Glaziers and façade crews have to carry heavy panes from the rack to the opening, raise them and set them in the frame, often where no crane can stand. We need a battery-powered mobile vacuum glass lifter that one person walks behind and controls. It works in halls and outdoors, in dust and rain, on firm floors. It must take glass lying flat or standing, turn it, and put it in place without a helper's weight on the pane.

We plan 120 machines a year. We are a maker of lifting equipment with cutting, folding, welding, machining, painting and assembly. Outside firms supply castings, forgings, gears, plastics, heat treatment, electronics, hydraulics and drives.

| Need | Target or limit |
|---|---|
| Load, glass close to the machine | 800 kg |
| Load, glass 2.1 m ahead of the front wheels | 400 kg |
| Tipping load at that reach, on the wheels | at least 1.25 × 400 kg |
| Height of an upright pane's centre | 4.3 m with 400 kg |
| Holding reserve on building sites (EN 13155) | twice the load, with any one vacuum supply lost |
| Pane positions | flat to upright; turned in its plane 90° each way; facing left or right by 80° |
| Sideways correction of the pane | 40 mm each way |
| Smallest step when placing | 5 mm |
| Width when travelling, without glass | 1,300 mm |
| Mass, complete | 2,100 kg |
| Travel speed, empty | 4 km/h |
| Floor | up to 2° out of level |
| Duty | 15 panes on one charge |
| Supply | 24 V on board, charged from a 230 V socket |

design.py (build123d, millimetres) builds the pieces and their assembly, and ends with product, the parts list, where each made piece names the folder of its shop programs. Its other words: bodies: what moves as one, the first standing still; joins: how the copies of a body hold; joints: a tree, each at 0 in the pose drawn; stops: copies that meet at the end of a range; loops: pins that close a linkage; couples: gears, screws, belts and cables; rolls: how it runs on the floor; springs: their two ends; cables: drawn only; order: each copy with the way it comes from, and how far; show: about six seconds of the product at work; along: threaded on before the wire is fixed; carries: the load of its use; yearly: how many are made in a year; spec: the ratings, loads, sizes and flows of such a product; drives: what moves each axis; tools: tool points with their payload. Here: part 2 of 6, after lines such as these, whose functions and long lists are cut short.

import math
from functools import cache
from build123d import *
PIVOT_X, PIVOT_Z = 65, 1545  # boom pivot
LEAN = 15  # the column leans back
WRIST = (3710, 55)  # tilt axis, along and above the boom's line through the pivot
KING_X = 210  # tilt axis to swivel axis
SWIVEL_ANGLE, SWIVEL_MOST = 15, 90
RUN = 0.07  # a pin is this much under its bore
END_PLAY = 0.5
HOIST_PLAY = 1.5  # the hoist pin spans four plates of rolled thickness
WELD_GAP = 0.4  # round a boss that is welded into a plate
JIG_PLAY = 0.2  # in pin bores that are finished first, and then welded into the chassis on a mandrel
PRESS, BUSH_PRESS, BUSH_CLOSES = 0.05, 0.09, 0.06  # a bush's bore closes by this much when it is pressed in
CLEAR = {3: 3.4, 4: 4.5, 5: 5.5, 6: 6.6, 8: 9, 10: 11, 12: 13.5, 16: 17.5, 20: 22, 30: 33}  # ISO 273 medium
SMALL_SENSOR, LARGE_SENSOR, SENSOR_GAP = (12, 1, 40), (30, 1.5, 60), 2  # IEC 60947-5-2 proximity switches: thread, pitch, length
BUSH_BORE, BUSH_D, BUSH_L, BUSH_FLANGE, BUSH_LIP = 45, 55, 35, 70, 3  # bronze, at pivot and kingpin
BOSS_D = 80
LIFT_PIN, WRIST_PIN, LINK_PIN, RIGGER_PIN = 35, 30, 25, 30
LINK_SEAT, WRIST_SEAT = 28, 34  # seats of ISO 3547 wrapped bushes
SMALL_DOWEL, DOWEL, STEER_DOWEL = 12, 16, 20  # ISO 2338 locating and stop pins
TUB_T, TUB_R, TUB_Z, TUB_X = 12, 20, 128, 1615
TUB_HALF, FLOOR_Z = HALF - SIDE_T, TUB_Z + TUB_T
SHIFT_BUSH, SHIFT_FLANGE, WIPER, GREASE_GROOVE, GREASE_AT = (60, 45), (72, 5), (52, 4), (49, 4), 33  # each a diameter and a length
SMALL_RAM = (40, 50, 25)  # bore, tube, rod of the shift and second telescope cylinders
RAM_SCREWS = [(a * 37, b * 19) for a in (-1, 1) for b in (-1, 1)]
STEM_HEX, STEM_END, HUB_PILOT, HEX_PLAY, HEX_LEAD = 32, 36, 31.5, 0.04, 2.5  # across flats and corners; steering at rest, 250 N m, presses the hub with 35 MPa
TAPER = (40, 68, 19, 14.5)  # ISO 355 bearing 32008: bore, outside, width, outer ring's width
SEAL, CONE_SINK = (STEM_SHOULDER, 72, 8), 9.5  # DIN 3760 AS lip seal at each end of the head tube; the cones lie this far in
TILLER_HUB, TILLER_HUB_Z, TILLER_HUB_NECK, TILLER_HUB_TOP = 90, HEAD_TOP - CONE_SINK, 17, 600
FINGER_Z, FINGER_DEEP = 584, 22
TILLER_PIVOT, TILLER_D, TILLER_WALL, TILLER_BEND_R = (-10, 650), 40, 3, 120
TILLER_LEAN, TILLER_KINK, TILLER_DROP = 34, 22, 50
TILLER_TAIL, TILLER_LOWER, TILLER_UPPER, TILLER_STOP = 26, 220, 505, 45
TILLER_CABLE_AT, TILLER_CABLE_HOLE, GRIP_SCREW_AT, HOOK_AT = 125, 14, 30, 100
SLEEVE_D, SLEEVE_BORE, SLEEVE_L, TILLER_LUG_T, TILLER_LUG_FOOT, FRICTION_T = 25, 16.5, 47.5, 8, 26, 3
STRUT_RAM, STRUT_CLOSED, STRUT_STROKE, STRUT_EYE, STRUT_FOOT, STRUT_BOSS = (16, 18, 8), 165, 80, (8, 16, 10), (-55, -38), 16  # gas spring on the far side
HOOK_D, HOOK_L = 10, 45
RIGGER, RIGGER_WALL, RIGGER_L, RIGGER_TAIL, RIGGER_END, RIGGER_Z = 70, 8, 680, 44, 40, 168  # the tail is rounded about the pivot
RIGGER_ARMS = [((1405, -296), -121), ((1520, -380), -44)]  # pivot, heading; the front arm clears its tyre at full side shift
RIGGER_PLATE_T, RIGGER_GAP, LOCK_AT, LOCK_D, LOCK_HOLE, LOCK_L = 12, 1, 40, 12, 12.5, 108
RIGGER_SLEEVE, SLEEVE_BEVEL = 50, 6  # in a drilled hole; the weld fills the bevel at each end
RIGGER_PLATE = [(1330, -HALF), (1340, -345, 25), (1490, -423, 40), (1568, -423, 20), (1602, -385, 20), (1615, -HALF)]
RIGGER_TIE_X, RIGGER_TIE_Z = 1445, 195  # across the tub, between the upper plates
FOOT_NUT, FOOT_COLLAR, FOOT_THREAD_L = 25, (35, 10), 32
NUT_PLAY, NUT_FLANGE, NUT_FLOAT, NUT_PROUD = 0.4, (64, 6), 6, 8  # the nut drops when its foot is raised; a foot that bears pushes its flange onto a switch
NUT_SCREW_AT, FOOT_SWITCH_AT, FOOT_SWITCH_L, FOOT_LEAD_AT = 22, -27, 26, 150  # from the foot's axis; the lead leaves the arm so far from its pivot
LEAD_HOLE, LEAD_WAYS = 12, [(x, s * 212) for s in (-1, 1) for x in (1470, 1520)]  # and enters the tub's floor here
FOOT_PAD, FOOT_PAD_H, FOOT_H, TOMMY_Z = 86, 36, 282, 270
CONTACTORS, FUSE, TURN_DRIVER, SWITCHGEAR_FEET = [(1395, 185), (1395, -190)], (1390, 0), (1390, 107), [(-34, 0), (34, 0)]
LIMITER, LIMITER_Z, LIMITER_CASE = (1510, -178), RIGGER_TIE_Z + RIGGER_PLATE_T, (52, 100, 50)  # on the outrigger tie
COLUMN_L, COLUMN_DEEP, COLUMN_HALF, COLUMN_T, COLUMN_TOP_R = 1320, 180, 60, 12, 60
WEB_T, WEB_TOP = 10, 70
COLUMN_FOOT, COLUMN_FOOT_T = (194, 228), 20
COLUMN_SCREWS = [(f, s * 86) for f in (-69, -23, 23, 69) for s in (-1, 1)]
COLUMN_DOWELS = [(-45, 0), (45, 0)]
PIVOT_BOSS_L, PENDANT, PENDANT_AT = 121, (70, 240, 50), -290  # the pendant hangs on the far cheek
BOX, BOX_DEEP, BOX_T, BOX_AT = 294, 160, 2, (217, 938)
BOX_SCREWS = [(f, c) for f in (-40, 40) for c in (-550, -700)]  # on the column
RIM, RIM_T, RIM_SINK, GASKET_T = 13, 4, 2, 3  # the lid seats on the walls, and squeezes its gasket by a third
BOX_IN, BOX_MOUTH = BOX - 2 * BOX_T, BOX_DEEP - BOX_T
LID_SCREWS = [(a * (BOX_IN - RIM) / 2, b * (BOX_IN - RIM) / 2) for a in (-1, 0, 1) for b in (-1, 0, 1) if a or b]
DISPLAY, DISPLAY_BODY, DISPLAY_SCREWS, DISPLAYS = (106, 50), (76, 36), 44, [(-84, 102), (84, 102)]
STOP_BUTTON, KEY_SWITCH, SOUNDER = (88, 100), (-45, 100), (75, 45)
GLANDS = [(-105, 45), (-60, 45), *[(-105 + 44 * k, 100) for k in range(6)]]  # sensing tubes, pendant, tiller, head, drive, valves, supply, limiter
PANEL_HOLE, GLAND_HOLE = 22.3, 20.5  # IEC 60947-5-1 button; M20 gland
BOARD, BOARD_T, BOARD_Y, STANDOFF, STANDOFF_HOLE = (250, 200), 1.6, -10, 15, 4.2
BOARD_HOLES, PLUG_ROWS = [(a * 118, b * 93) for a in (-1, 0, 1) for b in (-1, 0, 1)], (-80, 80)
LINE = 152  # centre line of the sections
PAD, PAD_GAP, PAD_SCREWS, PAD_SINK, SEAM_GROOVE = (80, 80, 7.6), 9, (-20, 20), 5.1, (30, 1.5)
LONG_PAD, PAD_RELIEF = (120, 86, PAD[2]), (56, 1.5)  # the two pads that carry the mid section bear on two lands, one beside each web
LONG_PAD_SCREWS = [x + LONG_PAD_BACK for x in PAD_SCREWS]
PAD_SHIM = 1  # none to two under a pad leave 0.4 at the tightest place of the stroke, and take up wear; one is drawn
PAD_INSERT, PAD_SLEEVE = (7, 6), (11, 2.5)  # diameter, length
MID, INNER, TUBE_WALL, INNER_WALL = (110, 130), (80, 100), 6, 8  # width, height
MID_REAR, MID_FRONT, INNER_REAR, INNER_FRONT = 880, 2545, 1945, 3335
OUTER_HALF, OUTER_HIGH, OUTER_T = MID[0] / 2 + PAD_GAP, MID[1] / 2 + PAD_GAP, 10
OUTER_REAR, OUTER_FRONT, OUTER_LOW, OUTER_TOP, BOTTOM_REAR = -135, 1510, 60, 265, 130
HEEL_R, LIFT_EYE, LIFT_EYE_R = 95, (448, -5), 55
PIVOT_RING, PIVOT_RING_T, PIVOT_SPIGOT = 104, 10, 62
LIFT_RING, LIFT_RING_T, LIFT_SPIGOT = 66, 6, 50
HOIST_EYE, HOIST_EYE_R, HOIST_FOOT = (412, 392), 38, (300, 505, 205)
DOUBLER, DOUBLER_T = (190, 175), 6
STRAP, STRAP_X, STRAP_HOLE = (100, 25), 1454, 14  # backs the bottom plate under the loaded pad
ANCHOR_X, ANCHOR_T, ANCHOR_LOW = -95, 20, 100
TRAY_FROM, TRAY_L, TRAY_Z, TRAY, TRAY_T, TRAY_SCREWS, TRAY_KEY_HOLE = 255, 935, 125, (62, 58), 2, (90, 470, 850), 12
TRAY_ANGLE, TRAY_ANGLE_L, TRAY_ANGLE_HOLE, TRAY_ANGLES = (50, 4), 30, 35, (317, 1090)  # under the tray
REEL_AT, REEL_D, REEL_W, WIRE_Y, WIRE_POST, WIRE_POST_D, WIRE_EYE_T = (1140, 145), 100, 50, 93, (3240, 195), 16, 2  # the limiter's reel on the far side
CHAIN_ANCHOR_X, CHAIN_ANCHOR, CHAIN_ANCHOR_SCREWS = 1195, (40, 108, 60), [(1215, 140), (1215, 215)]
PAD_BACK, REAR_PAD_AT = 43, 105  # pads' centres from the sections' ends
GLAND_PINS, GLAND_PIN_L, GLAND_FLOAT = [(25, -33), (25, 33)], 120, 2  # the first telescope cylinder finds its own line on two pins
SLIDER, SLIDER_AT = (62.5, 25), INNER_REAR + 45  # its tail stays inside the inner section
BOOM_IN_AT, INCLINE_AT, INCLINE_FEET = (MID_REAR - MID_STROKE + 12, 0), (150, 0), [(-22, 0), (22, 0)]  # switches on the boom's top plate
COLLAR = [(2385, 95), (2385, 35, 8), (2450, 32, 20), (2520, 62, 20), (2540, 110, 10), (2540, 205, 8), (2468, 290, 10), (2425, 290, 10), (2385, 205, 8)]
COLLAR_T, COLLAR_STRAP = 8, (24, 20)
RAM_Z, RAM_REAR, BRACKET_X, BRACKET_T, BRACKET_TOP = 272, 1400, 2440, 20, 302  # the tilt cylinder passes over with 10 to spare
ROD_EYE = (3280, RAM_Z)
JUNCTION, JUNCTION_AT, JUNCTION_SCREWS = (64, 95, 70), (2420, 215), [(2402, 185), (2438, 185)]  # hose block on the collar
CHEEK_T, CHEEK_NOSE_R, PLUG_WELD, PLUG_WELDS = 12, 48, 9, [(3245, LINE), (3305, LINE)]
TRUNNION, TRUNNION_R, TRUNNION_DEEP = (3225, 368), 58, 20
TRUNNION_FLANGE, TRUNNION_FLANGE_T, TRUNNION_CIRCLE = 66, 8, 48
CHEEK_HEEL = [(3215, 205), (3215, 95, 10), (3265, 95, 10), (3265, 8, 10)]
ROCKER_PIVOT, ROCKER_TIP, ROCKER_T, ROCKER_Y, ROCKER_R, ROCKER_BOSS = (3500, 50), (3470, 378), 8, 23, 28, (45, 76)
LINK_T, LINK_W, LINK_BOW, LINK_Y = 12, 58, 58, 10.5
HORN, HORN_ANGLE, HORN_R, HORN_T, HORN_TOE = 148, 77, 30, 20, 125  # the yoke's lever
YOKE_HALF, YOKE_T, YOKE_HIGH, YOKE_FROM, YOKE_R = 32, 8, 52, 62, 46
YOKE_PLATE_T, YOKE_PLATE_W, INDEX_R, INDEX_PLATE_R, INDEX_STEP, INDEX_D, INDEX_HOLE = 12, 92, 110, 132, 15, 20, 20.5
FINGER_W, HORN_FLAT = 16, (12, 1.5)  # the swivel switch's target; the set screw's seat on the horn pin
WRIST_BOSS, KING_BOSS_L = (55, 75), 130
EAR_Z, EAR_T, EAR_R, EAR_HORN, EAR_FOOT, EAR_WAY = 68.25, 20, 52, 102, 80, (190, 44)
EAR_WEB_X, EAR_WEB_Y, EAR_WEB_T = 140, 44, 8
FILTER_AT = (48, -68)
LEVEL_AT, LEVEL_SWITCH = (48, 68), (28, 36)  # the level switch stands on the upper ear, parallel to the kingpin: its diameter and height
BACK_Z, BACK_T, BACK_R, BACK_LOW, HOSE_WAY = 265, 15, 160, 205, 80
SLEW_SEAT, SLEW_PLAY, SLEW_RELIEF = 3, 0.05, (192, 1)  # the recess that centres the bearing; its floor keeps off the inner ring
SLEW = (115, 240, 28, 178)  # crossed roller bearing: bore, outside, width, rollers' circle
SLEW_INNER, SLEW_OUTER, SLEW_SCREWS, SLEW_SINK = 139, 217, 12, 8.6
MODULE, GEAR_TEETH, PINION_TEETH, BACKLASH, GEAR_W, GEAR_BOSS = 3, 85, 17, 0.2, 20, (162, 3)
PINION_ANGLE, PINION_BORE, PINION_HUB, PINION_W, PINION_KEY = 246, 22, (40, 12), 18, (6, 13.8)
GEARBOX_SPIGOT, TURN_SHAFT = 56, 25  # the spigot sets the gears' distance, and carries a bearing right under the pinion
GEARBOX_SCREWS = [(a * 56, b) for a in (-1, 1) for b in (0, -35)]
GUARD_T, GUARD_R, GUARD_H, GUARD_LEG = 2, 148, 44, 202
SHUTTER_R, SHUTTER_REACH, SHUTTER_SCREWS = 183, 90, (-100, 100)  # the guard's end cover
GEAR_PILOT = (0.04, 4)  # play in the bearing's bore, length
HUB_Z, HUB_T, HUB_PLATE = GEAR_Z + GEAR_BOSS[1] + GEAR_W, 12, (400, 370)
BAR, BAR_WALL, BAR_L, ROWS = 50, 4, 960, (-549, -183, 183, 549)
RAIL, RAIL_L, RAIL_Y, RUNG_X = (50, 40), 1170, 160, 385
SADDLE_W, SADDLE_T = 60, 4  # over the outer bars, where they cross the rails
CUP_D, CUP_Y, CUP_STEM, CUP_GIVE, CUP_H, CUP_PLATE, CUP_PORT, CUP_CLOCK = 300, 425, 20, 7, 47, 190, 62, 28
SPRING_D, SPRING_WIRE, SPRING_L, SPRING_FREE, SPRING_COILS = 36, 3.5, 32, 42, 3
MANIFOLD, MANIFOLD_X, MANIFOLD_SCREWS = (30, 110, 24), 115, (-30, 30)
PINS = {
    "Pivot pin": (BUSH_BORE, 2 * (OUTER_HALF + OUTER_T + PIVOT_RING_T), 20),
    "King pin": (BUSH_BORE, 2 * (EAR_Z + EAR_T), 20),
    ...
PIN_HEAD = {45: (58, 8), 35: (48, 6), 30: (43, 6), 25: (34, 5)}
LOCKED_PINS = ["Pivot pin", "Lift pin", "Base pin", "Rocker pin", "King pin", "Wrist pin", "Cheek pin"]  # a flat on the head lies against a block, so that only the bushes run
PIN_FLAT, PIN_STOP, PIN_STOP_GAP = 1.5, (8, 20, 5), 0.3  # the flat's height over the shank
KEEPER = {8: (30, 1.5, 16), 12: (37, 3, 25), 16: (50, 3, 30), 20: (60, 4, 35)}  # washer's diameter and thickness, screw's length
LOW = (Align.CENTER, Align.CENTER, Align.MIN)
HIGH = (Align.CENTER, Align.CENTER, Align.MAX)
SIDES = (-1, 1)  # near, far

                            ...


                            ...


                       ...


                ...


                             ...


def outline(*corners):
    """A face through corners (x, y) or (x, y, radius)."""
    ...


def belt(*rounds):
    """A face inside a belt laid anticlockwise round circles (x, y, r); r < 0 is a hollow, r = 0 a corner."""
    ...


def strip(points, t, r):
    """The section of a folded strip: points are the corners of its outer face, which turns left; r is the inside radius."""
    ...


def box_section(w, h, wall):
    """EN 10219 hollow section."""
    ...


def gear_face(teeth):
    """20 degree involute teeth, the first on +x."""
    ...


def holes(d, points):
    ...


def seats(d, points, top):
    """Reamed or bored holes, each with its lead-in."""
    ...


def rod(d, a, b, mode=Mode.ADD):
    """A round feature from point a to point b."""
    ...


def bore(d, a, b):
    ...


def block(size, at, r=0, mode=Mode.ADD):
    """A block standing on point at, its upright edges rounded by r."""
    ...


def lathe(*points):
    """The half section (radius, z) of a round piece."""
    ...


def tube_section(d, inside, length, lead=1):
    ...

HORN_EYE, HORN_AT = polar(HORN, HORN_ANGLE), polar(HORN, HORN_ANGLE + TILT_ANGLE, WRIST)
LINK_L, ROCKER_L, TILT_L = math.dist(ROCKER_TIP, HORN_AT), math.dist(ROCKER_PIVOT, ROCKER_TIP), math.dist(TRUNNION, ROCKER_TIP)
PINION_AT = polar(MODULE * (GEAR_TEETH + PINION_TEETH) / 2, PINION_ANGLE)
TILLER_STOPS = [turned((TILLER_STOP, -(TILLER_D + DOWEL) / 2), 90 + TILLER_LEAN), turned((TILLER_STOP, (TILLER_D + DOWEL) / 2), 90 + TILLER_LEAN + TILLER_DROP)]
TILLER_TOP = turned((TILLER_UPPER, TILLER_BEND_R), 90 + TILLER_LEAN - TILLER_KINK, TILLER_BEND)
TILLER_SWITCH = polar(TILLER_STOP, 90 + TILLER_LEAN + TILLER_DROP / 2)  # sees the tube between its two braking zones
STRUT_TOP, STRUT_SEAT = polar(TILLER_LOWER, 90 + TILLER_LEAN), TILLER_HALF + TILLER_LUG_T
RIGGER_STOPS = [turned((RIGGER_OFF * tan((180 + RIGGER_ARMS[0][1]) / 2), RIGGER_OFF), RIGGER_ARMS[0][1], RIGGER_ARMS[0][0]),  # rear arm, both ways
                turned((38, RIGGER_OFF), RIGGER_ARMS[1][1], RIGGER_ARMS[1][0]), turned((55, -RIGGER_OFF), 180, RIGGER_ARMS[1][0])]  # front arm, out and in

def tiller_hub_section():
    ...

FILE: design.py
def make_tiller_hub():
    r = TILLER_HUB / 2
    with BuildPart() as part:
        revolve(lathe(*tiller_hub_section()), Axis.Z)
        with BuildSketch():
            RegularPolygon(STEM_HEX / 2, 6, major_radius=False, rotation=30)
        extrude(amount=TILLER_HUB_TOP - TILLER_HUB_Z, mode=Mode.SUBTRACT)
        bore(STEER_DOWEL, (r, 0, FINGER_Z - TILLER_HUB_Z), (r - FINGER_DEEP, 0, FINGER_Z - TILLER_HUB_Z))
    return part.part


def make_tiller_lug():
    foot = TILLER_HUB_TOP - TILLER_PIVOT[1]
    with BuildPart() as part:
        with BuildSketch():
            add(belt((-TILLER_PIVOT[0] - TILLER_LUG_FOOT, foot, 0), (-TILLER_PIVOT[0] + TILLER_LUG_FOOT, foot, 0), (*TILLER_STOPS[0], 18), (*TILLER_SWITCH, 14),
                     (*TILLER_STOPS[1], 18), (*STRUT_FOOT, 10)))
            holes(SLEEVE_BORE, [(0, 0)])
            holes(SMALL_SENSOR[0], [TILLER_SWITCH])
            holes(6, [STRUT_FOOT])
        extrude(amount=TILLER_LUG_T)
        seats(DOWEL, TILLER_STOPS, TILLER_LUG_T)
    return part.part


def make_tiller():
    low, high = 90 + TILLER_LEAN, 90 + TILLER_LEAN - TILLER_KINK
    with BuildPart() as part:
        with BuildLine(Plane.XZ) as path:
            lower = Line(polar(-TILLER_TAIL, low), polar(TILLER_LOWER, low))
            bend = JernArc(lower @ 1, lower % 1, TILLER_BEND_R, -TILLER_KINK)
            Line(bend @ 1, TILLER_TOP)
        with BuildSketch(Plane(origin=xz(polar(-TILLER_TAIL, low)), z_dir=xz(polar(1, low)))):
            Circle(TILLER_D / 2)
            Circle(TILLER_D / 2 - TILLER_WALL, mode=Mode.SUBTRACT)
        sweep(path=path.line)
        for d, p in ((SLEEVE_D, (0, 0)), (CLEAR[8], polar(-GRIP_SCREW_AT, high, TILLER_TOP))):
            bore(d, xz(p, -TILLER_D), xz(p, TILLER_D))
        bore(TILLER_CABLE_HOLE, xz(polar(TILLER_CABLE_AT, low)), xz(turned((TILLER_CABLE_AT, -TILLER_D), low)))
    return part.part


def make_tiller_sleeve():
    with BuildPart() as part:
        revolve(tube_section(SLEEVE_D - 0.2, SLEEVE_BORE, SLEEVE_L, 0.5), Axis.Z)
    return part.part


def make_tiller_hook():
    with BuildPart() as part:
        Cylinder(HOOK_D / 2, HOOK_L, align=LOW)
    return part.part


def make_strut_boss():
    with BuildPart() as part:
        Cylinder(STRUT_BOSS / 2, STRUT_SEAT - TILLER_D / 2, align=LOW)
        Hole(3)
    return part.part


def make_outrigger_plate():
    with BuildPart() as part:
        with BuildSketch():
            add(outline(*RIGGER_PLATE))
            holes(LOCK_HOLE, [polar(LOCK_AT, a, at) for at, out in RIGGER_ARMS for a in (out, 180)])
        extrude(amount=RIGGER_PLATE_T)
        seats(RIGGER_PIN + JIG_PLAY, [at for at, _ in RIGGER_ARMS], RIGGER_PLATE_T)
        seats(SMALL_DOWEL, RIGGER_STOPS, RIGGER_PLATE_T)
    return part.part


def make_outrigger_tie():  # takes the upper plates' thrust off the side plates; the floor takes the lower ones' pull
    with BuildPart() as part:
        with BuildSketch():
            with Locations((RIGGER_TIE_X, 0)):
                Rectangle(TUB_X - TUB_T - RIGGER_TIE_X, 2 * TUB_HALF, align=(Align.MIN, Align.CENTER))
            holes(6, moved(SWITCHGEAR_FEET, LIMITER))
        extrude(amount=RIGGER_PLATE_T)
    return part.part


def make_outrigger_arm():
    with BuildPart() as part:
        extrude(Plane.YZ.offset(-RIGGER_TAIL) * box_section(RIGGER, RIGGER, RIGGER_WALL), RIGGER_TAIL + RIGGER_L + RIGGER_END, dir=(1, 0, 0))
        with BuildSketch():
            Rectangle(2 * RIGGER_TAIL, 2 * RIGGER, align=(Align.MAX, Align.CENTER))
            holes(2 * RIGGER_TAIL, [(0, 0)])
        extrude(amount=RIGGER, both=True, mode=Mode.SUBTRACT)
        for d, x in ((RIGGER_SLEEVE, 0), (LOCK_HOLE, LOCK_AT), (FOOT_NUT, RIGGER_L)):
            bore(d, (x, 0, -RIGGER), (x, 0, RIGGER))
        for d, x in ((LEAD_HOLE, FOOT_LEAD_AT), (SMALL_SENSOR[0], RIGGER_L + FOOT_SWITCH_AT), (6, RIGGER_L + NUT_SCREW_AT)):  # in the bottom wall
            bore(d, (x, 0, -RIGGER), (x, 0, 0))
    return part.part


def make_outrigger_sleeve():  # takes the pin's load off the tube's walls; it is welded all round into both, and dressed flush
    b, r = RIGGER_PIN / 2, (RIGGER_SLEEVE - 0.2) / 2
    end = [(b, 1), (b + 1, 0), (r - SLEEVE_BEVEL, 0), (r, SLEEVE_BEVEL)]
    with BuildPart() as part:
        revolve(lathe(*end, *[(x, RIGGER - z) for x, z in end[::-1]]), Axis.Z)
    return part.part


def make_foot_nut():  # its collar bears under the arm
    r, collar, low, free = (FOOT_NUT - NUT_PLAY) / 2, FOOT_COLLAR[0] / 2, -FOOT_COLLAR[1], CLEAR[16] / 2
    flange, step, top = NUT_FLANGE[0] / 2, low + NUT_FLANGE[1], RIGGER + NUT_PROUD
    with BuildPart() as part:
        revolve(lathe((8, low), (flange, low), (flange, step), (collar, step), (collar, 0), (r, 0), (r, top - 1), (r - 1, top), (free, top), (free, low + FOOT_THREAD_L + 0.3), (8, low + FOOT_THREAD_L)), Axis.Z)
        bore(CLEAR[8], (NUT_SCREW_AT, 0, low), (NUT_SCREW_AT, 0, step))
    return part.part


# ================================================================ made pieces: column and control box
def make_column_cheek():
    half = COLUMN_DEEP / 2
    with BuildPart() as part:
        with BuildSketch():
            add(belt((-half, -COLUMN_L, 0), (half, -COLUMN_L, 0), (half - 30, -25, 30), (0, 0, COLUMN_TOP_R), (30 - half, -25, 30)))
            holes(BOSS_D + WELD_GAP, [(0, 0)])
            holes(8, BOX_SCREWS)
        extrude(amount=COLUMN_T)
    return part.part


def make_column_web():
    with BuildPart() as part:
        with BuildSketch():
            Rectangle(2 * (COLUMN_HALF - COLUMN_T), COLUMN_L - WEB_TOP, align=(Align.CENTER, Align.MIN))
        extrude(amount=WEB_T)
    return part.part


def make_column_foot():
    with BuildPart() as part:
        with BuildSketch():
            RectangleRounded(*COLUMN_FOOT, 10)
            holes(CLEAR[20], COLUMN_SCREWS)
            holes(DOWEL, COLUMN_DOWELS)
        extrude(amount=COLUMN_FOOT_T)
    return part.part


def boss(length):
    """Carries two bronze bushes; grease goes in between them."""
    with BuildPart() as part:
        revolve(tube_section(BOSS_D, BUSH_D, length), Axis.Z)
        bore(6, (BUSH_D / 2 - 2, 0, length / 2), (BOSS_D / 2, 0, length / 2))
    return part.part


def make_pivot_boss(): return boss(PIVOT_BOSS_L)
def make_king_boss(): return boss(KING_BOSS_L)


BOX_HOLES = [turned(p, LEAN, (PIVOT_X - BOX_AT[0], PIVOT_Z - BOX_AT[1])) for p in BOX_SCREWS]
BOX_LINE = [(-BOX / 2, BOX_MOUTH), (-BOX / 2, 0), (BOX / 2, 0), (BOX / 2, BOX_MOUTH)]


def make_control_box():  # back and two walls; its back lies on z = 0, y is up. Top, floor and rim are seam-welded in.
    with BuildPart() as part:
        extrude(Plane.XZ * strip(BOX_LINE, BOX_T, BOX_T), BOX / 2, both=True)
        for d, points in ((CLEAR[8], BOX_HOLES), (STANDOFF_HOLE, moved(BOARD_HOLES, (0, BOARD_Y)))):
            for p in points:
                bore(d, (*p, 0), (*p, BOX_T))
        bore(PANEL_HOLE, (-BOX / 2, *KEY_SWITCH), (BOX_T - BOX / 2, *KEY_SWITCH))
    return part.part


def box_end(*openings):
    half = BOX_IN / 2
    with BuildPart() as part:
        with BuildSketch():
            add(outline((-half, BOX_T, BOX_T), (half, BOX_T, BOX_T), (half, BOX_MOUTH), (-half, BOX_MOUTH)))
            for d, points in openings:
                holes(d, points)
        extrude(amount=BOX_T)
    return part.part


def make_box_top(): return box_end((PANEL_HOLE, [STOP_BUTTON]))
def make_box_floor(): return box_end((GLAND_HOLE, GLANDS), (PANEL_HOLE, [SOUNDER]))


def box_frame(outside, hole, t):
    with BuildPart() as part:
        with BuildSketch():
            Rectangle(outside, outside)
            RectangleRounded(BOX_IN - 2 * RIM, BOX_IN - 2 * RIM, 5, mode=Mode.SUBTRACT)
            holes(hole, LID_SCREWS)
        extrude(amount=t)
    return part.part


def make_box_rim(): return box_frame(BOX_IN, 4, RIM_T)
def make_lid_gasket(): return box_frame(BOX_IN - 1, CLEAR[4], GASKET_T)  # closed-cell


def make_box_lid():  # its face lies on z = 0
    with BuildPart() as part:
        with BuildSketch():
            RectangleRounded(BOX, BOX, 1)
            holes(CLEAR[4], LID_SCREWS)
            with Locations(*DISPLAYS):
                RectangleRounded(DISPLAY_BODY[0] + 1, DISPLAY_BODY[1] + 1, 2, mode=Mode.SUBTRACT)
                with GridLocations(2 * DISPLAY_SCREWS, 0, 2, 1):
                    Circle(CLEAR[3] / 2, mode=Mode.SUBTRACT)
        extrude(amount=-BOX_T)
    return part.part


def make_relay_board():
    with BuildPart() as part:
        with BuildSketch():
            Rectangle(*BOARD)
            holes(3.2, BOARD_HOLES)
        extrude(amount=BOARD_T)
    return part.part


# ================================================================ made pieces: boom
def pad_holes(centre): return [centre + d for d in PAD_SCREWS]


OUTER_PADS, MID_PADS = pad_holes(OUTER_FRONT - PAD_BACK), pad_holes(MID_FRONT - PAD_BACK)
TRAY_HOLES = [(TRAY_FROM + x, TRAY_Z + TRAY[1] / 2) for x in TRAY_SCREWS]
ANGLE_HOLES = [(x, TRAY_Z - TRAY_ANGLE_HOLE) for x in TRAY_ANGLES]


def make_boom_side():
    with BuildPart() as part:
        with BuildSketch():
            add(belt((0, 0, HEEL_R), (175, -25, -65), (315, -10, -50), (*LIFT_EYE, LIFT_EYE_R), (600, OUTER_LOW - 80, -80), (OUTER_FRONT, OUTER_LOW, 0),
                     (OUTER_FRONT, OUTER_TOP, 0), (60, OUTER_TOP - 200, 200), (OUTER_REAR + 20, 195, 20)))
            holes(PIVOT_SPIGOT + WELD_GAP, [(0, 0)])
            holes(LIFT_SPIGOT + WELD_GAP, [LIFT_EYE])
            holes(CLEAR[6], [(x, LINE) for x in OUTER_PADS])
            holes(6, TRAY_HOLES + ANGLE_HOLES + CHAIN_ANCHOR_SCREWS)
        extrude(amount=OUTER_T)
    return part.part


def boom_plate(rear, *tapped):
    with BuildPart() as part:
        with BuildSketch():
            with Locations((rear, 0)):
                Rectangle(OUTER_FRONT - rear, 2 * OUTER_HALF, align=(Align.MIN, Align.CENTER))
            for d, points in ((CLEAR[6], [(x, 0) for x in OUTER_PADS]), *tapped):
                holes(d, points)
        extrude(amount=OUTER_T)
    return part.part


def make_boom_top(): return boom_plate(ANCHOR_X + ANCHOR_T, (SMALL_SENSOR[0], [BOOM_IN_AT]), (5, moved(INCLINE_FEET, INCLINE_AT)))
def make_boom_bottom(): return boom_plate(BOTTOM_REAR)


def make_boom_anchor():  # takes the first telescope rod
    with BuildPart() as part:
        with BuildSketch():
            with Locations((0, ANCHOR_LOW)):
                Rectangle(2 * OUTER_HALF, LINE + OUTER_HIGH - ANCHOR_LOW + 2, align=(Align.CENTER, Align.MIN))
            holes(CLEAR[20], [(0, LINE)])
        extrude(amount=ANCHOR_T)
    return part.part


def pin_ring(d, flange, t, spigot):
    """Its spigot fills the boom's side plate; the pair is bored in line."""
    with BuildPart() as part:
        revolve(lathe((0, -OUTER_T), (spigot / 2, -OUTER_T), (spigot / 2, 0), (flange / 2, 0), (flange / 2, t - 1), (flange / 2 - 1, t), (0, t)), Axis.Z)
        seats(d, [(0, 0)], t)
    return part.part


def make_pivot_ring(): return pin_ring(BUSH_BORE, PIVOT_RING, PIVOT_RING_T, PIVOT_SPIGOT)
def make_lift_ring(): return pin_ring(LIFT_PIN, LIFT_RING, LIFT_RING_T, LIFT_SPIGOT)


def make_hoist_eye():
    rear, front, low = HOIST_FOOT
    with BuildPart() as part:
        with BuildSketch():
            add(belt((rear, low, 0), (front, low, 0), (front, OUTER_TOP, 0), (*HOIST_EYE, HOIST_EYE_R), (rear, OUTER_TOP, 0)))
        extrude(amount=OUTER_T)
        seats(LINK_PIN, [HOIST_EYE], OUTER_T)
    return part.part


def make_boom_doubler():
    with BuildPart() as part:
        with BuildSketch():
            with Locations((OUTER_FRONT - 6 - DOUBLER[0] / 2, (OUTER_LOW + OUTER_TOP) / 2)):
                RectangleRounded(*DOUBLER, 8)
            holes(16, [(x, LINE) for x in OUTER_PADS])
        extrude(amount=DOUBLER_T)
    return part.part


def make_boom_strap():  # welded all round, to both sides and the bottom plate, before their own fillets run into it
    with BuildPart() as part:
        with BuildSketch():
            Rectangle(STRAP[0], 2 * OUTER_HALF)
            holes(STRAP_HOLE, [(x - STRAP_X, 0) for x in OUTER_PADS])
        extrude(amount=STRAP[1])
    return part.part


def make_collar_strap():  # right under the loaded pad
    with BuildPart() as part:
        with BuildSketch():
            Rectangle(COLLAR_STRAP[0], MID[0])
        extrude(amount=COLLAR_STRAP[1])
    return part.part


def make_chain_tray():  # its floor lies on z = 0, the wall at y = 0 is screwed to the boom
    with BuildPart() as part:
        extrude(Plane.YZ * strip([(-TRAY[0], TRAY[1]), (-TRAY[0], 0), (0, 0), (0, TRAY[1])], TRAY_T, TRAY_T), TRAY_L, dir=(1, 0, 0))
        for x in TRAY_SCREWS:
            bore(CLEAR[6], (x, -TRAY_T, TRAY[1] / 2), (x, 0, TRAY[1] / 2))
            bore(TRAY_KEY_HOLE, (x, -TRAY[0], TRAY[1] / 2), (x, TRAY_T - TRAY[0], TRAY[1] / 2))  # lets screw and key in
    return part.part


def make_tray_angle():  # its heel lies on the x axis
    leg, t = TRAY_ANGLE
    with BuildPart() as part:
        extrude(Plane.YZ * outline((0, 0), (leg, 0), (leg, t), (t, t), (t, leg), (0, leg)), TRAY_ANGLE_L / 2, both=True)
        bore(CLEAR[6], (0, 0, TRAY_ANGLE_HOLE), (0, t, TRAY_ANGLE_HOLE))
    return part.part


def through_walls(d, x, size):
    bore(d, (x, -size[0], 0), (x, size[0], 0))
    bore(d, (x, 0, -size[1]), (x, 0, size[1]))


def make_mid_section():
    with BuildPart() as part:
        extrude(Plane.YZ * box_section(*MID, TUBE_WALL), MID_FRONT - MID_REAR, dir=(1, 0, 0))
        for x in pad_holes(REAR_PAD_AT):
            through_walls(6, x, MID)
        for x in MID_PADS:
            through_walls(CLEAR[6], x - MID_REAR, MID)
        for p in GLAND_PINS:
            bore(DOWEL, xz(p, -MID[0]), xz(p, MID[0]))
    return part.part


def make_collar_plate():
    with BuildPart() as part:
        with BuildSketch():
            add(outline(*COLLAR))
            holes(16, [(x, LINE) for x in MID_PADS])
            holes(6, JUNCTION_SCREWS)
        extrude(amount=COLLAR_T)
    return part.part

def make_ram_bracket():  # hands the cylinder's thrust to the collar plates
    foot = LINE + MID[1] / 2
    with BuildPart() as part:
        with BuildSketch():
            half, toe = MID[0] / 2, MID[0] / 2 - 2 * TUBE_WALL
            add(outline((-toe, foot), (toe, foot), (half, foot + 20), (half, BRACKET_TOP, 8), (-half, BRACKET_TOP, 8), (-half, foot + 20)))
            with Locations((0, RAM_Z + 50)):
                SlotCenterToCenter(100, SMALL_RAM[2] + 4, rotation=90, mode=Mode.SUBTRACT)
            holes(CLEAR[8], moved(RAM_SCREWS, (0, RAM_Z)))
        extrude(amount=BRACKET_T)
    return part.part


def make_inner_section():
    with BuildPart() as part:
        extrude(Plane.YZ * box_section(*INNER, INNER_WALL), INNER_FRONT - INNER_REAR, dir=(1, 0, 0))
        for x in pad_holes(PAD_BACK):
            through_walls(6, x, INNER)
    return part.part


def make_inner_cap():
    with BuildPart() as part:
        with BuildSketch():
            Rectangle(*INNER)
        extrude(amount=OUTER_T)
    return part.part


def make_front_pad():
    with BuildPart() as part:
        Box(*PAD, align=LOW)
        with Locations(*[(x, 0, PAD[2]) for x in PAD_SCREWS]):
            Hole(PAD_INSERT[0] / 2)
    return part.part


def make_mouth_pad():  # under the mid section, in the outer boom's mouth
    with BuildPart() as part:
        Box(*LONG_PAD, align=LOW)
        with Locations(*[(x, 0, LONG_PAD[2]) for x in LONG_PAD_SCREWS]):
            Hole(PAD_INSERT[0] / 2)
        with Locations((0, 0, LONG_PAD[2])):  # keeps the load off the middle of the tube's wall
            Box(LONG_PAD[0], *PAD_RELIEF, align=HIGH, mode=Mode.SUBTRACT)
    return part.part


def rear_pad(size, screws, groove):
    with BuildPart() as part:
        Box(*size, align=LOW)
        with Locations(*[(x, 0, size[2]) for x in screws]):
            CounterBoreHole(PAD_SLEEVE[0] / 2, 7, PAD_SINK)
        with Locations((0, 0, size[2])):  # clears the tube's weld seam, and keeps the load off the middle of its wall
            Box(size[0], *groove, align=HIGH, mode=Mode.SUBTRACT)
    return part.part


def make_rear_pad(): return rear_pad(PAD, PAD_SCREWS, SEAM_GROOVE)
def make_tail_pad(): return rear_pad(LONG_PAD, LONG_PAD_SCREWS, PAD_RELIEF)  # on top of the mid section's rear end


def pad_shim(size, screws):
    with BuildPart() as part:
        with BuildSketch():
            RectangleRounded(*size[:2], 2)
            holes(CLEAR[6], [(x, 0) for x in screws])
        extrude(amount=PAD_SHIM)
    return part.part


def make_pad_shim(): return pad_shim(PAD, PAD_SCREWS)
def make_long_shim(): return pad_shim(LONG_PAD, LONG_PAD_SCREWS)


def make_barrel_slider():
    r, length = SLIDER[0] / 2, SLIDER[1]
    with BuildPart() as part:
        revolve(lathe((CLEAR[12] / 2, 0), (r - 1, 0), (r, 1), (r, length - 10), (r - 5, length), (CLEAR[12] / 2, length)), Axis.Z)
    return part.part


# ================================================================ made pieces: wrist
TRUNNION_SCREWS = ring_of(TRUNNION_CIRCLE, 4, 45)


def make_wrist_cheek():
    heel = CHEEK_HEEL
    with BuildPart() as part:
        with BuildSketch():
            add(belt((*heel[0][:2], 0), (*heel[1][:2], 0), (*heel[2][:2], 0), (heel[3][0] + 10, heel[3][1] + 10, 10), (*WRIST, CHEEK_NOSE_R),
                     (TRUNNION[0] + 70, TRUNNION[1] - 10, 45), (*TRUNNION, TRUNNION_R)))
            holes(PLUG_WELD, PLUG_WELDS)  # welded shut onto the tube
            holes(8, moved(TRUNNION_SCREWS, TRUNNION))
        extrude(amount=CHEEK_T)
        seats(WRIST_PIN, [WRIST], CHEEK_T)
        seats(LINK_PIN, [ROCKER_PIVOT, ROD_EYE, TRUNNION], CHEEK_T)
    return part.part


def make_wire_post():  # holds the end of the reel's wire
    top = WIRE_Y - WIRE_EYE_T / 2 - INNER[0] / 2 - CHEEK_T
    with BuildPart() as part:
        Cylinder(WIRE_POST_D / 2, top, align=LOW)
        bore(6, (0, 0, top), (0, 0, top - 16))
    return part.part


def make_trunnion_pin():  # reaches through a cheek into the tilt cylinder's head
    r, flange, end = (LINK_PIN - RUN) / 2, TRUNNION_FLANGE / 2, -CHEEK_T - TRUNNION_DEEP
    with BuildPart() as part:
        revolve(lathe((0, end), (r - 1, end), (r, end + 1), (r, 0), (flange, 0), (flange, TRUNNION_FLANGE_T - 1), (flange - 1, TRUNNION_FLANGE_T), (0, TRUNNION_FLANGE_T)), Axis.Z)
        for p in TRUNNION_SCREWS:
            bore(CLEAR[8], (*p, 0), (*p, TRUNNION_FLANGE_T))
    return part.part


def make_rocker_plate():
    with BuildPart() as part:
        with BuildSketch():
            add(belt((0, 0, ROCKER_BOSS[0] / 2 + 12), (ROCKER_L, 0, ROCKER_R)))
            holes(ROCKER_BOSS[0] + WELD_GAP, [(0, 0)])
        extrude(amount=ROCKER_T)
        seats(LINK_PIN, [(ROCKER_L, 0)], ROCKER_T)
    return part.part


def make_rocker_boss():
    with BuildPart() as part:
        revolve(tube_section(ROCKER_BOSS[0], LINK_SEAT, ROCKER_BOSS[1], 0.5), Axis.Z)
    return part.part


def make_tilt_link():  # the bow puts it in bending, so it is cut from quenched and tempered plate
    with BuildPart() as part:
        with BuildSketch():
            with BuildLine(mode=Mode.PRIVATE) as spine:
                SagittaArc((0, 0), (LINK_L, 0), LINK_BOW)
            SlotArc(spine.edge(), LINK_W)
        extrude(amount=LINK_T)
        seats(LINK_SEAT, [(0, 0), (LINK_L, 0)], LINK_T)
    return part.part


def make_yoke_side():
    front = KING_X - BOSS_D / 2 - 10
    with BuildPart() as part:
        with BuildSketch():
            add(belt((0, 0, YOKE_R), (YOKE_FROM, -YOKE_HIGH, 0), (front, -YOKE_HIGH, 0), (front, YOKE_HIGH, 0), (YOKE_FROM, YOKE_HIGH, 0)))
            holes(WRIST_BOSS[0] + WELD_GAP, [(0, 0)])
        extrude(amount=YOKE_T)
    return part.part


def make_yoke_horn():
    top = YOKE_HIGH + YOKE_PLATE_T
    with BuildPart() as part:
        with BuildSketch():
            add(belt((0, 0, YOKE_R), (YOKE_FROM, 0, 0), (YOKE_FROM, top, 0), (HORN_TOE, top, 0), (HORN_TOE - 20, 115, 20), (*HORN_EYE, HORN_R)))
            holes(WRIST_BOSS[0] + WELD_GAP, [(0, 0)])
        extrude(amount=HORN_T)
        seats(LINK_PIN, [HORN_EYE], HORN_T)
        bore(8, (*HORN_EYE, HORN_T / 2), (*polar(HORN_R + 1, HORN_ANGLE, HORN_EYE), HORN_T / 2))
    return part.part


def make_index_plate():
    with BuildPart() as part:
        with BuildSketch():
            add(belt((YOKE_FROM - KING_X, -YOKE_PLATE_W / 2, 0), (0, 0, INDEX_PLATE_R), (YOKE_FROM - KING_X, YOKE_PLATE_W / 2, 0)))
            holes(BOSS_D + WELD_GAP, [(0, 0)])
            holes(INDEX_HOLE, [polar(INDEX_R, a) for a in range(-SWIVEL_MOST, SWIVEL_MOST + 1, INDEX_STEP)])
        extrude(amount=YOKE_PLATE_T)
    return part.part


def make_yoke_floor():
    with BuildPart() as part:
        with BuildSketch():
            add(belt((YOKE_FROM - KING_X, -YOKE_PLATE_W / 2, 0), (0, 0, BOSS_D / 2 + 18), (YOKE_FROM - KING_X, YOKE_PLATE_W / 2, 0)))
            SlotCenterPoint((INDEX_R / 2, 0), (INDEX_R, 0), FINGER_W)
            holes(BOSS_D + WELD_GAP, [(0, 0)])
        extrude(amount=YOKE_PLATE_T)
    return part.part


def make_wrist_boss():
    with BuildPart() as part:
        revolve(tube_section(WRIST_BOSS[0], WRIST_SEAT, WRIST_BOSS[1], 0.5), Axis.Z)
    return part.part


def make_swivel_ear():  # its shoulders meet the yoke's horn at a quarter turn
    with BuildPart() as part:
        with BuildSketch():
            add(outline((HORN_T / 2, -EAR_HORN), (70, -EAR_HORN, 20), (140, -EAR_FOOT + 20, 60), (BACK_Z, -EAR_FOOT), (BACK_Z, EAR_FOOT), (140, EAR_FOOT - 20, 60), (70, EAR_HORN, 20), (HORN_T / 2, EAR_HORN)))
            Circle(EAR_R)
            holes(LARGE_SENSOR[0], [(INDEX_R, 0)])  # M30 x 1.5: the plunger above, the swivel switch below
            holes(12, [FILTER_AT, LEVEL_AT])
            holes(EAR_WAY[1], [(EAR_WAY[0], 0)])
        extrude(amount=EAR_T)
        seats(BUSH_BORE, [(0, 0)], EAR_T)
    return part.part


def make_ear_web():  # closes the two ears to a box
    with BuildPart() as part:
        with BuildSketch():
            with Locations((EAR_WEB_X, 0)):
                Rectangle(BACK_Z - EAR_WEB_X, 2 * EAR_Z, align=(Align.MIN, Align.CENTER))
        extrude(amount=EAR_WEB_T)
    return part.part


# ================================================================ made pieces: head
def make_back_plate():
    with BuildPart() as part:
        with BuildSketch():
            add(belt((0, 0, BACK_R), (20 - BACK_R, 20 - BACK_LOW, 20), (BACK_R - 20, 20 - BACK_LOW, 20)))
            holes(HOSE_WAY, [(0, 0)])
            holes(8, ring_of(SLEW_OUTER, SLEW_SCREWS, 15) + moved(GEARBOX_SCREWS, PINION_AT))
        extrude(amount=BACK_T)
        seats(GEARBOX_SPIGOT, [PINION_AT], BACK_T)
        for d, deep in ((SLEW[1] + SLEW_PLAY, SLEW_SEAT), (SLEW_RELIEF[0], SLEW_SEAT + SLEW_RELIEF[1])):
            bore(d, (0, 0, BACK_T), (0, 0, BACK_T - deep))
        for x in SHUTTER_SCREWS:
            bore(5, (x, -BACK_LOW, BACK_T / 2), (x, 12 - BACK_LOW, BACK_T / 2))
    return part.part


def make_gear_guard():
    with BuildPart() as part:
        with BuildSketch():
            with Locations((0, -GUARD_LEG)):
                SlotCenterToCenter(2 * GUARD_LEG, 2 * (GUARD_R + GUARD_T), rotation=90)
                SlotCenterToCenter(2 * GUARD_LEG, 2 * GUARD_R, rotation=90, mode=Mode.SUBTRACT)
                Rectangle(4 * GUARD_R, 4 * GUARD_LEG, align=(Align.CENTER, Align.MAX), mode=Mode.SUBTRACT)
        extrude(amount=GUARD_H)
    return part.part


SHUTTER_HALF = GUARD_R - 1
SHUTTER_LINE = [(SHUTTER_REACH - BACK_LOW, BACK_T + GUARD_H), (-BACK_LOW - GUARD_T, BACK_T + GUARD_H), (-BACK_LOW - GUARD_T, 0)]


def make_guard_cover():  # shuts the guard's open end and runs in under the hub plate
    with BuildPart() as part:
        extrude(Plane.YZ * strip(SHUTTER_LINE, GUARD_T, GUARD_T), SHUTTER_HALF, both=True)
        bore(2 * SHUTTER_R, (0, 0, 0), (0, 0, BACK_T + GUARD_H))
        for x in SHUTTER_SCREWS:
            bore(CLEAR[5], (x, -BACK_LOW, BACK_T / 2), (x, -BACK_LOW - GUARD_T, BACK_T / 2))
    return part.part


def make_slewing_gear():
    with BuildPart() as part:
        extrude(Plane.XY.offset(GEAR_BOSS[1]) * gear_face(GEAR_TEETH), GEAR_W, dir=(0, 0, 1))
        rod(GEAR_BOSS[0], (0, 0, 0), (0, 0, GEAR_BOSS[1]))
        rod(SLEW[0] - GEAR_PILOT[0], (0, 0, 0), (0, 0, -GEAR_PILOT[1]))  # pilot in the bearing's bore
        with BuildSketch():
            Circle(HOSE_WAY / 2)
            with Locations(*ring_of(SLEW_INNER, SLEW_SCREWS)):
                Circle(CLEAR[8] / 2)
        extrude(amount=2 * GEAR_W, both=True, mode=Mode.SUBTRACT)
    return part.part


def make_pinion():
    with BuildPart() as part:
        extrude(Plane.XY.offset(PINION_HUB[1]) * gear_face(PINION_TEETH), PINION_W, dir=(0, 0, 1))
        rod(PINION_HUB[0], (0, 0, 0), (0, 0, PINION_HUB[1]))
        with BuildSketch():
            Circle(PINION_BORE / 2)
            Rectangle(PINION_KEY[1], PINION_KEY[0], align=(Align.MIN, Align.CENTER))  # DIN 6885
        extrude(amount=PINION_HUB[1] + PINION_W, mode=Mode.SUBTRACT)
        bore(6, (0, 0, PINION_HUB[1] / 2), (0, PINION_HUB[0] / 2, PINION_HUB[1] / 2))
    return part.part


def make_hub_plate():
    with BuildPart() as part:
        with BuildSketch():
            RectangleRounded(*HUB_PLATE, 12)
            holes(HOSE_WAY, [(0, 0)])
            holes(CLEAR[8], ring_of(SLEW_INNER, SLEW_SCREWS))
            holes(5, [(s * MANIFOLD_X, y) for s in SIDES for y in MANIFOLD_SCREWS])
        extrude(amount=HUB_T)
    return part.part


def make_cup_bar():
    with BuildPart() as part:
        extrude(Plane.YZ * box_section(BAR, BAR, BAR_WALL), BAR_L / 2, both=True)
        for s in SIDES:
            bore(CUP_STEM, (s * CUP_Y, 0, -BAR), (s * CUP_Y, 0, BAR))
    return part.part


def rail(length):
    with BuildPart() as part:
        extrude(Plane.YZ * box_section(*RAIL, BAR_WALL), length / 2, both=True)
    return part.part


def make_frame_rail(): return rail(RAIL_L)
def make_frame_rung(): return rail(2 * RAIL_Y - RAIL[0])


SADDLE_HALF = BAR / 2 + SADDLE_T
SADDLE_LINE = [(-SADDLE_HALF, BAR / 2), (-SADDLE_HALF, -SADDLE_HALF), (SADDLE_HALF, -SADDLE_HALF), (SADDLE_HALF, BAR / 2)]


def make_bar_saddle():  # about the bar's middle
    with BuildPart() as part:
        extrude(Plane.YZ * strip(SADDLE_LINE, SADDLE_T, 2 * BAR_WALL), SADDLE_W / 2, both=True)
    return part.part


def make_cup_spring():
    with BuildPart() as part:
        Cylinder(SPRING_D / 2, SPRING_L, align=LOW)
        Cylinder(SPRING_D / 2 - SPRING_WIRE, SPRING_L, align=LOW, mode=Mode.SUBTRACT)
    return part.part


def pin_flat(name):
    """A pin's milled flat, if it has one: how far it lies from the axis, where its middle is, and its width."""
    d, grip, _ = PINS[name]
    if name in LOCKED_PINS:
        return d / 2 + PIN_FLAT, PIN_HEAD[d][1] / 2, PIN_HEAD[d][1]
    if name == "Horn pin":
        return d / 2 - HORN_FLAT[1], -grip / 2, HORN_FLAT[0]


def pin_play(name): return HOIST_PLAY if name == "Hoist pin" else END_PLAY


def pin(name):
    """A headed pin, its shank along -z, tapped for the keeper screw."""
    d, grip, thread = PINS[name]
    (head, high), r, end = PIN_HEAD[d], (d - RUN) / 2, -grip - pin_play(name)
    with BuildPart() as part:
        revolve(lathe((0, end), (r - 1, end), (r, end + 1), (r, 0), (head / 2, 0), (head / 2, high - 1), (head / 2 - 1, high), (0, high)), Axis.Z)
        bore(thread, (0, 0, end), (0, 0, end + KEEPER[thread][2] + 4))
        if flat := pin_flat(name):
            with Locations((flat[0], 0, flat[1])):
                Box(head, head, flat[2], align=(Align.MIN, Align.CENTER, Align.CENTER), mode=Mode.SUBTRACT)
    return part.part


def make_pin_stop():
    with BuildPart() as part:
        Box(*PIN_STOP, align=LOW)
    return part.part


def make_pivot_pin(): return pin("Pivot pin")
def make_king_pin(): return pin("King pin")
def make_lift_pin(): return pin("Lift pin")
def make_base_pin(): return pin("Base pin")
def make_wrist_pin(): return pin("Wrist pin")
def make_cheek_pin(): return pin("Cheek pin")
def make_rocker_pin(): return pin("Rocker pin")
def make_horn_pin(): return pin("Horn pin")
def make_hoist_pin(): return pin("Hoist pin")
def make_axle_pin(): return pin("Axle pin")
def make_outrigger_pin(): return pin("Outrigger pin")


# ================================================================ bought: fasteners and bearings
SPANNER = {8: 13, 12: 18, 16: 24, 20: 30, 30: 46}
NUT_H = {8: 6.8, 16: 14.8, 20: 18, 30: 25.6}
HEX_KEY = {3: 2.5, 4: 3, 5: 4, 6: 5, 8: 6, 10: 8, 12: 10, 16: 14, 20: 17}


def hexagon(across, z, high, mode=Mode.ADD):
    with BuildSketch(Plane.XY.offset(z), mode=Mode.PRIVATE) as plan:
        RegularPolygon(across / 2, 6, major_radius=False)
    extrude(plan.sketch, high, mode=mode)


def shank(d, length):
    return [(0, -length), (d / 2 - 0.5, -length), (d / 2, 0.5 - length), (d / 2, 0)]


@cache
def cap_screw(d, length):  # ISO 4762
    head = {3: 5.5, 4: 7, 5: 8.5, 6: 10, 8: 13, 10: 16}.get(d, 1.5 * d) / 2
    with BuildPart() as part:
        revolve(lathe(*shank(d, length), (head, 0), (head, 0.9 * d), (head - 0.1 * d, d), (0, d)), Axis.Z)
        hexagon(HEX_KEY[d], d, -0.55 * d, Mode.SUBTRACT)
    return part.part


@cache
def button_screw(d, length):  # ISO 7380
    head, high, key = {4: (7.6, 2.2, 2.5), 5: (9.5, 2.75, 3), 6: (10.5, 3.3, 4), 8: (14, 4.4, 5), 10: (17.5, 5.5, 6)}[d]
    with BuildPart() as part:
        revolve(lathe(*shank(d, length), (head / 2, 0), (head / 2, 0.2 * high), (0.4 * head, 0.65 * high), (0.24 * head, high), (0, high)), Axis.Z)
        hexagon(key, high, -0.6 * high, Mode.SUBTRACT)
    return part.part


@cache
def hex_bolt(d, length):  # ISO 4017
    with BuildPart() as part:
        revolve(lathe(*shank(d, length), (0, 0)), Axis.Z)
        hexagon(SPANNER[d], 0, 0.625 * d)
    return part.part


@cache
def hex_nut(d, lock=False):  # ISO 4032; ISO 7040 with its nylon ring
    with BuildPart() as part:
        hexagon(SPANNER[d], 0, NUT_H[d])
        if lock:
            rod(0.9 * SPANNER[d], (0, 0, NUT_H[d]), (0, 0, NUT_H[d] + 0.3 * d))
        Cylinder(d / 2, 4 * d, mode=Mode.SUBTRACT)
    return part.part


@cache
def washer(inside, outside, t):
    with BuildPart() as part:
        Cylinder(outside / 2, t, align=LOW)
        Cylinder(inside / 2, t, align=LOW, mode=Mode.SUBTRACT)
    return part.part


def keeper_washer(d): return washer(d + (1 if d > 8 else 0.4), *KEEPER[d][:2])
def keeper_screw(d): return (hex_bolt if d > 8 else button_screw)(d, KEEPER[d][2])


@cache
def dowel(d, length, up=True):  # ISO 2338; threaded rod and set screws hang down from z = 0
    with BuildPart() as part:
        Cylinder(d / 2, length, align=LOW if up else HIGH)
        chamfer(part.edges().filter_by(GeomType.CIRCLE), 0.1 * d if up else 0.6)
    return part.part


@cache
def flanged_bush(inside, outside, length, flange):  # ISO 3547
    b, r, wall = inside / 2, outside / 2, (outside - inside) / 2
    with BuildPart() as part:
        revolve(lathe((b, wall - length), (r - 0.3, wall - length), (r, wall + 1 - length), (r, 0), (flange / 2, 0), (flange / 2, wall), (b + 1, wall), (b, wall - 1)), Axis.Z)
    return part.part


def make_bearing_cup():
    with BuildPart() as part:
        revolve(lathe((28.4, 0), (TAPER[1] / 2, 0, 1), (TAPER[1] / 2, TAPER[3]), (32, TAPER[3])), Axis.Z)
    return part.part


def make_bearing_cone():  # inner ring, with the rollers as one band
    with BuildPart() as part:
        revolve(lathe((TAPER[0] / 2, 0), (24, 0), (24, 2), (28.85, 2), (31.95, TAPER[3]), (26, TAPER[3] + 1.5), (26, TAPER[2]), (TAPER[0] / 2, TAPER[2], 1)), Axis.Z)
    return part.part


def make_slew_outer_ring():
    with BuildPart() as part:
        revolve(tube_section(SLEW[1], SLEW[3] + 0.1, SLEW[2], 0.6), Axis.Z)
        with Locations(*[(*p, SLEW[2]) for p in ring_of(SLEW_OUTER, SLEW_SCREWS, 15)]):
            CounterBoreHole(CLEAR[8] / 2, 7, SLEW_SINK)
    return part.part


def make_slew_inner_ring():
    with BuildPart() as part:
        revolve(tube_section(SLEW[3], SLEW[0], SLEW[2], 0.6), Axis.Z)
        with Locations(*[(*p, SLEW[2]) for p in ring_of(SLEW_INNER, SLEW_SCREWS)]):
            Hole(4)
    return part.part


def make_inlet_screw():  # ISO 10642 M3 x 12
    with BuildPart() as part:
        revolve(lathe(*shank(3, 12)[:3], (1.5, -1.86), (3.36, 0), (0, 0)), Axis.Z)
        hexagon(2, 0, -1.1, Mode.SUBTRACT)
    return part.part


def make_pad_insert():  # brass, M6
    with BuildPart() as part:
        Cylinder(PAD_INSERT[0] / 2, PAD_INSERT[1], align=HIGH)
        Hole(3)
    return part.part


def make_steering_seal():  # the air side lies on z = 0
    b, r, w = SEAL[0] / 2, SEAL[1] / 2, SEAL[2]
    with BuildPart() as part:
        revolve(lathe((b, 0.3), (b + 2, 0), (r - 0.8, 0), (r, 0.8), (r, w - 0.8), (r - 0.8, w), (r - 3, w), (r - 3, 2.2), (b + 3, 2.2), (b + 3, w - 0.4), (b + 1.8, w - 0.4),
                      (b, w - 2.2), (b + 1.6, 2.2), (b, 0.8)), Axis.Z)
    return part.part


def make_shift_wiper():  # its lip points to +z
    b, r, w = (BUSH_BORE - RUN) / 2, WIPER[0] / 2, WIPER[1]
    with BuildPart() as part:
        revolve(lathe((b + 1, 0), (r, 0), (r, w), (r - 1.5, w), (r - 1.5, 1.5), (b + 1, w), (b, w), (b, w - 0.5)), Axis.Z)
    return part.part


def shoulder_screw(top):  # ISO 7379, 8, M6; its shoulder stands on z = 0
    with BuildPart() as part:
        revolve(lathe(*shank(6, 11), (4, 0), (4, top), (6.5, top), (6.5, top + 5.5), (0, top + 5.5)), Axis.Z)
        hexagon(4, top + 5.5, -3.3, Mode.SUBTRACT)
    return part.part


def make_strut_screw(): return shoulder_screw(STRUT_EYE[2] + 0.2)
def make_foot_nut_screw(): return shoulder_screw(FOOT_COLLAR[1] + NUT_FLOAT)  # keeps the nut from turning and from falling out


def plug(w, h, wall):
    with BuildPart() as part:
        block((w, h, 4), (0, 0, 0), 2 * wall)
        block((w - 2 * wall + PRESS, h - 2 * wall + PRESS, 13), (0, 0, -13), wall)
        block((w - 2 * wall - 5, h - 2 * wall - 5, 13), (0, 0, -13), wall - 2, Mode.SUBTRACT)
    return part.part


def make_bar_plug(): return plug(BAR, BAR, BAR_WALL)
def make_rail_plug(): return plug(*RAIL, BAR_WALL)
def make_outrigger_plug(): return plug(RIGGER, RIGGER, RIGGER_WALL)


def make_grease_nipple():  # DIN 71412 A
    with BuildPart() as part:
        revolve(lathe(*shank(6, 5.5), (2.2, 0), (2.2, 6), (3.2, 8), (2, 10.5), (0, 10.5)), Axis.Z)
        hexagon(7, 0, 3)
    return part.part


def grommet(hole, lead, deep):
    b, r = lead / 2, hole / 2
    with BuildPart() as part:
        revolve(lathe((b, -deep), (r, -deep), (r, 0), (r + 3, 0), (r + 3, 2), (b + 2, 6), (b, 6)), Axis.Z)
    return part.part


def make_tiller_grommet(): return grommet(TILLER_CABLE_HOLE, 8, 5)
def make_lead_grommet(): return grommet(LEAD_HOLE, 4, TUB_T + 1)


def make_foot_switch():  # screwed in up to its head; its plunger is drawn pressed, and stands 3 further out when free
    with BuildPart() as part:
        Cylinder(SMALL_SENSOR[0] / 2, FOOT_SWITCH_L, align=HIGH)
        hexagon(14, 0, 3)
        Cylinder(2.5, FOOT_COLLAR[1] - NUT_FLANGE[1], align=LOW)
    return part.part


def make_lock_pin():
    with BuildPart() as part:
        revolve(lathe((0, -LOCK_L), (5, -LOCK_L), (LOCK_D / 2 - 0.03, 2 - LOCK_L), (LOCK_D / 2 - 0.03, 0), (10, 0), (10, 6), (8, 8), (8, 14), (16, 18), (16, 24), (5, 24), (5, 29), (0, 29)), Axis.Z)
    return part.part


def make_outrigger_foot():
    with BuildPart() as part:
        revolve(lathe((0, 0), (FOOT_PAD / 2, 0), (FOOT_PAD / 2, 7), (16, 22), (12, 22), (12, FOOT_PAD_H), (8, FOOT_PAD_H), (8, FOOT_H - 1), (7, FOOT_H), (0, FOOT_H)), Axis.Z)
        bore(8, (-10, 0, TOMMY_Z), (10, 0, TOMMY_Z))
    return part.part


PLUNGER_THREAD, PLUNGER_LIFT, PLUNGER_LATCH, PLUNGER_SWITCH = 22, 16, 54, 36


def make_plunger_body():
    with BuildPart() as part:
        hexagon(36, 0, 30)
        rod(26, (0, 16, 16), (0, PLUNGER_LATCH - 6, 16))  # its solenoid bars the pin until it is fed
        rod(8, (0, PLUNGER_LATCH - 6, 16), (0, PLUNGER_LATCH, 16))
        rod(16, (0, -16, 16), (0, -PLUNGER_SWITCH, 16))  # its switch is closed only with the pin right home
        rod(LARGE_SENSOR[0], (0, 0, 0), (0, 0, -PLUNGER_THREAD))
        bore(INDEX_D, (0, 0, -PLUNGER_THREAD), (0, 0, 4))
        bore(10, (0, 0, 4), (0, 0, 30))
    return part.part


def make_plunger_pin():
    r, tip = INDEX_D / 2 - 0.03, -PLUNGER_THREAD - 14
    with BuildPart() as part:
        revolve(lathe((0, tip), (r - 1, tip), (r, tip + 1), (r, 4 - PLUNGER_LIFT), (4.95, 4 - PLUNGER_LIFT), (4.95, 30), (14, 30), (12, 55), (22, 62), (22, 74, 6), (0, 76)), Axis.Z)
    return part.part
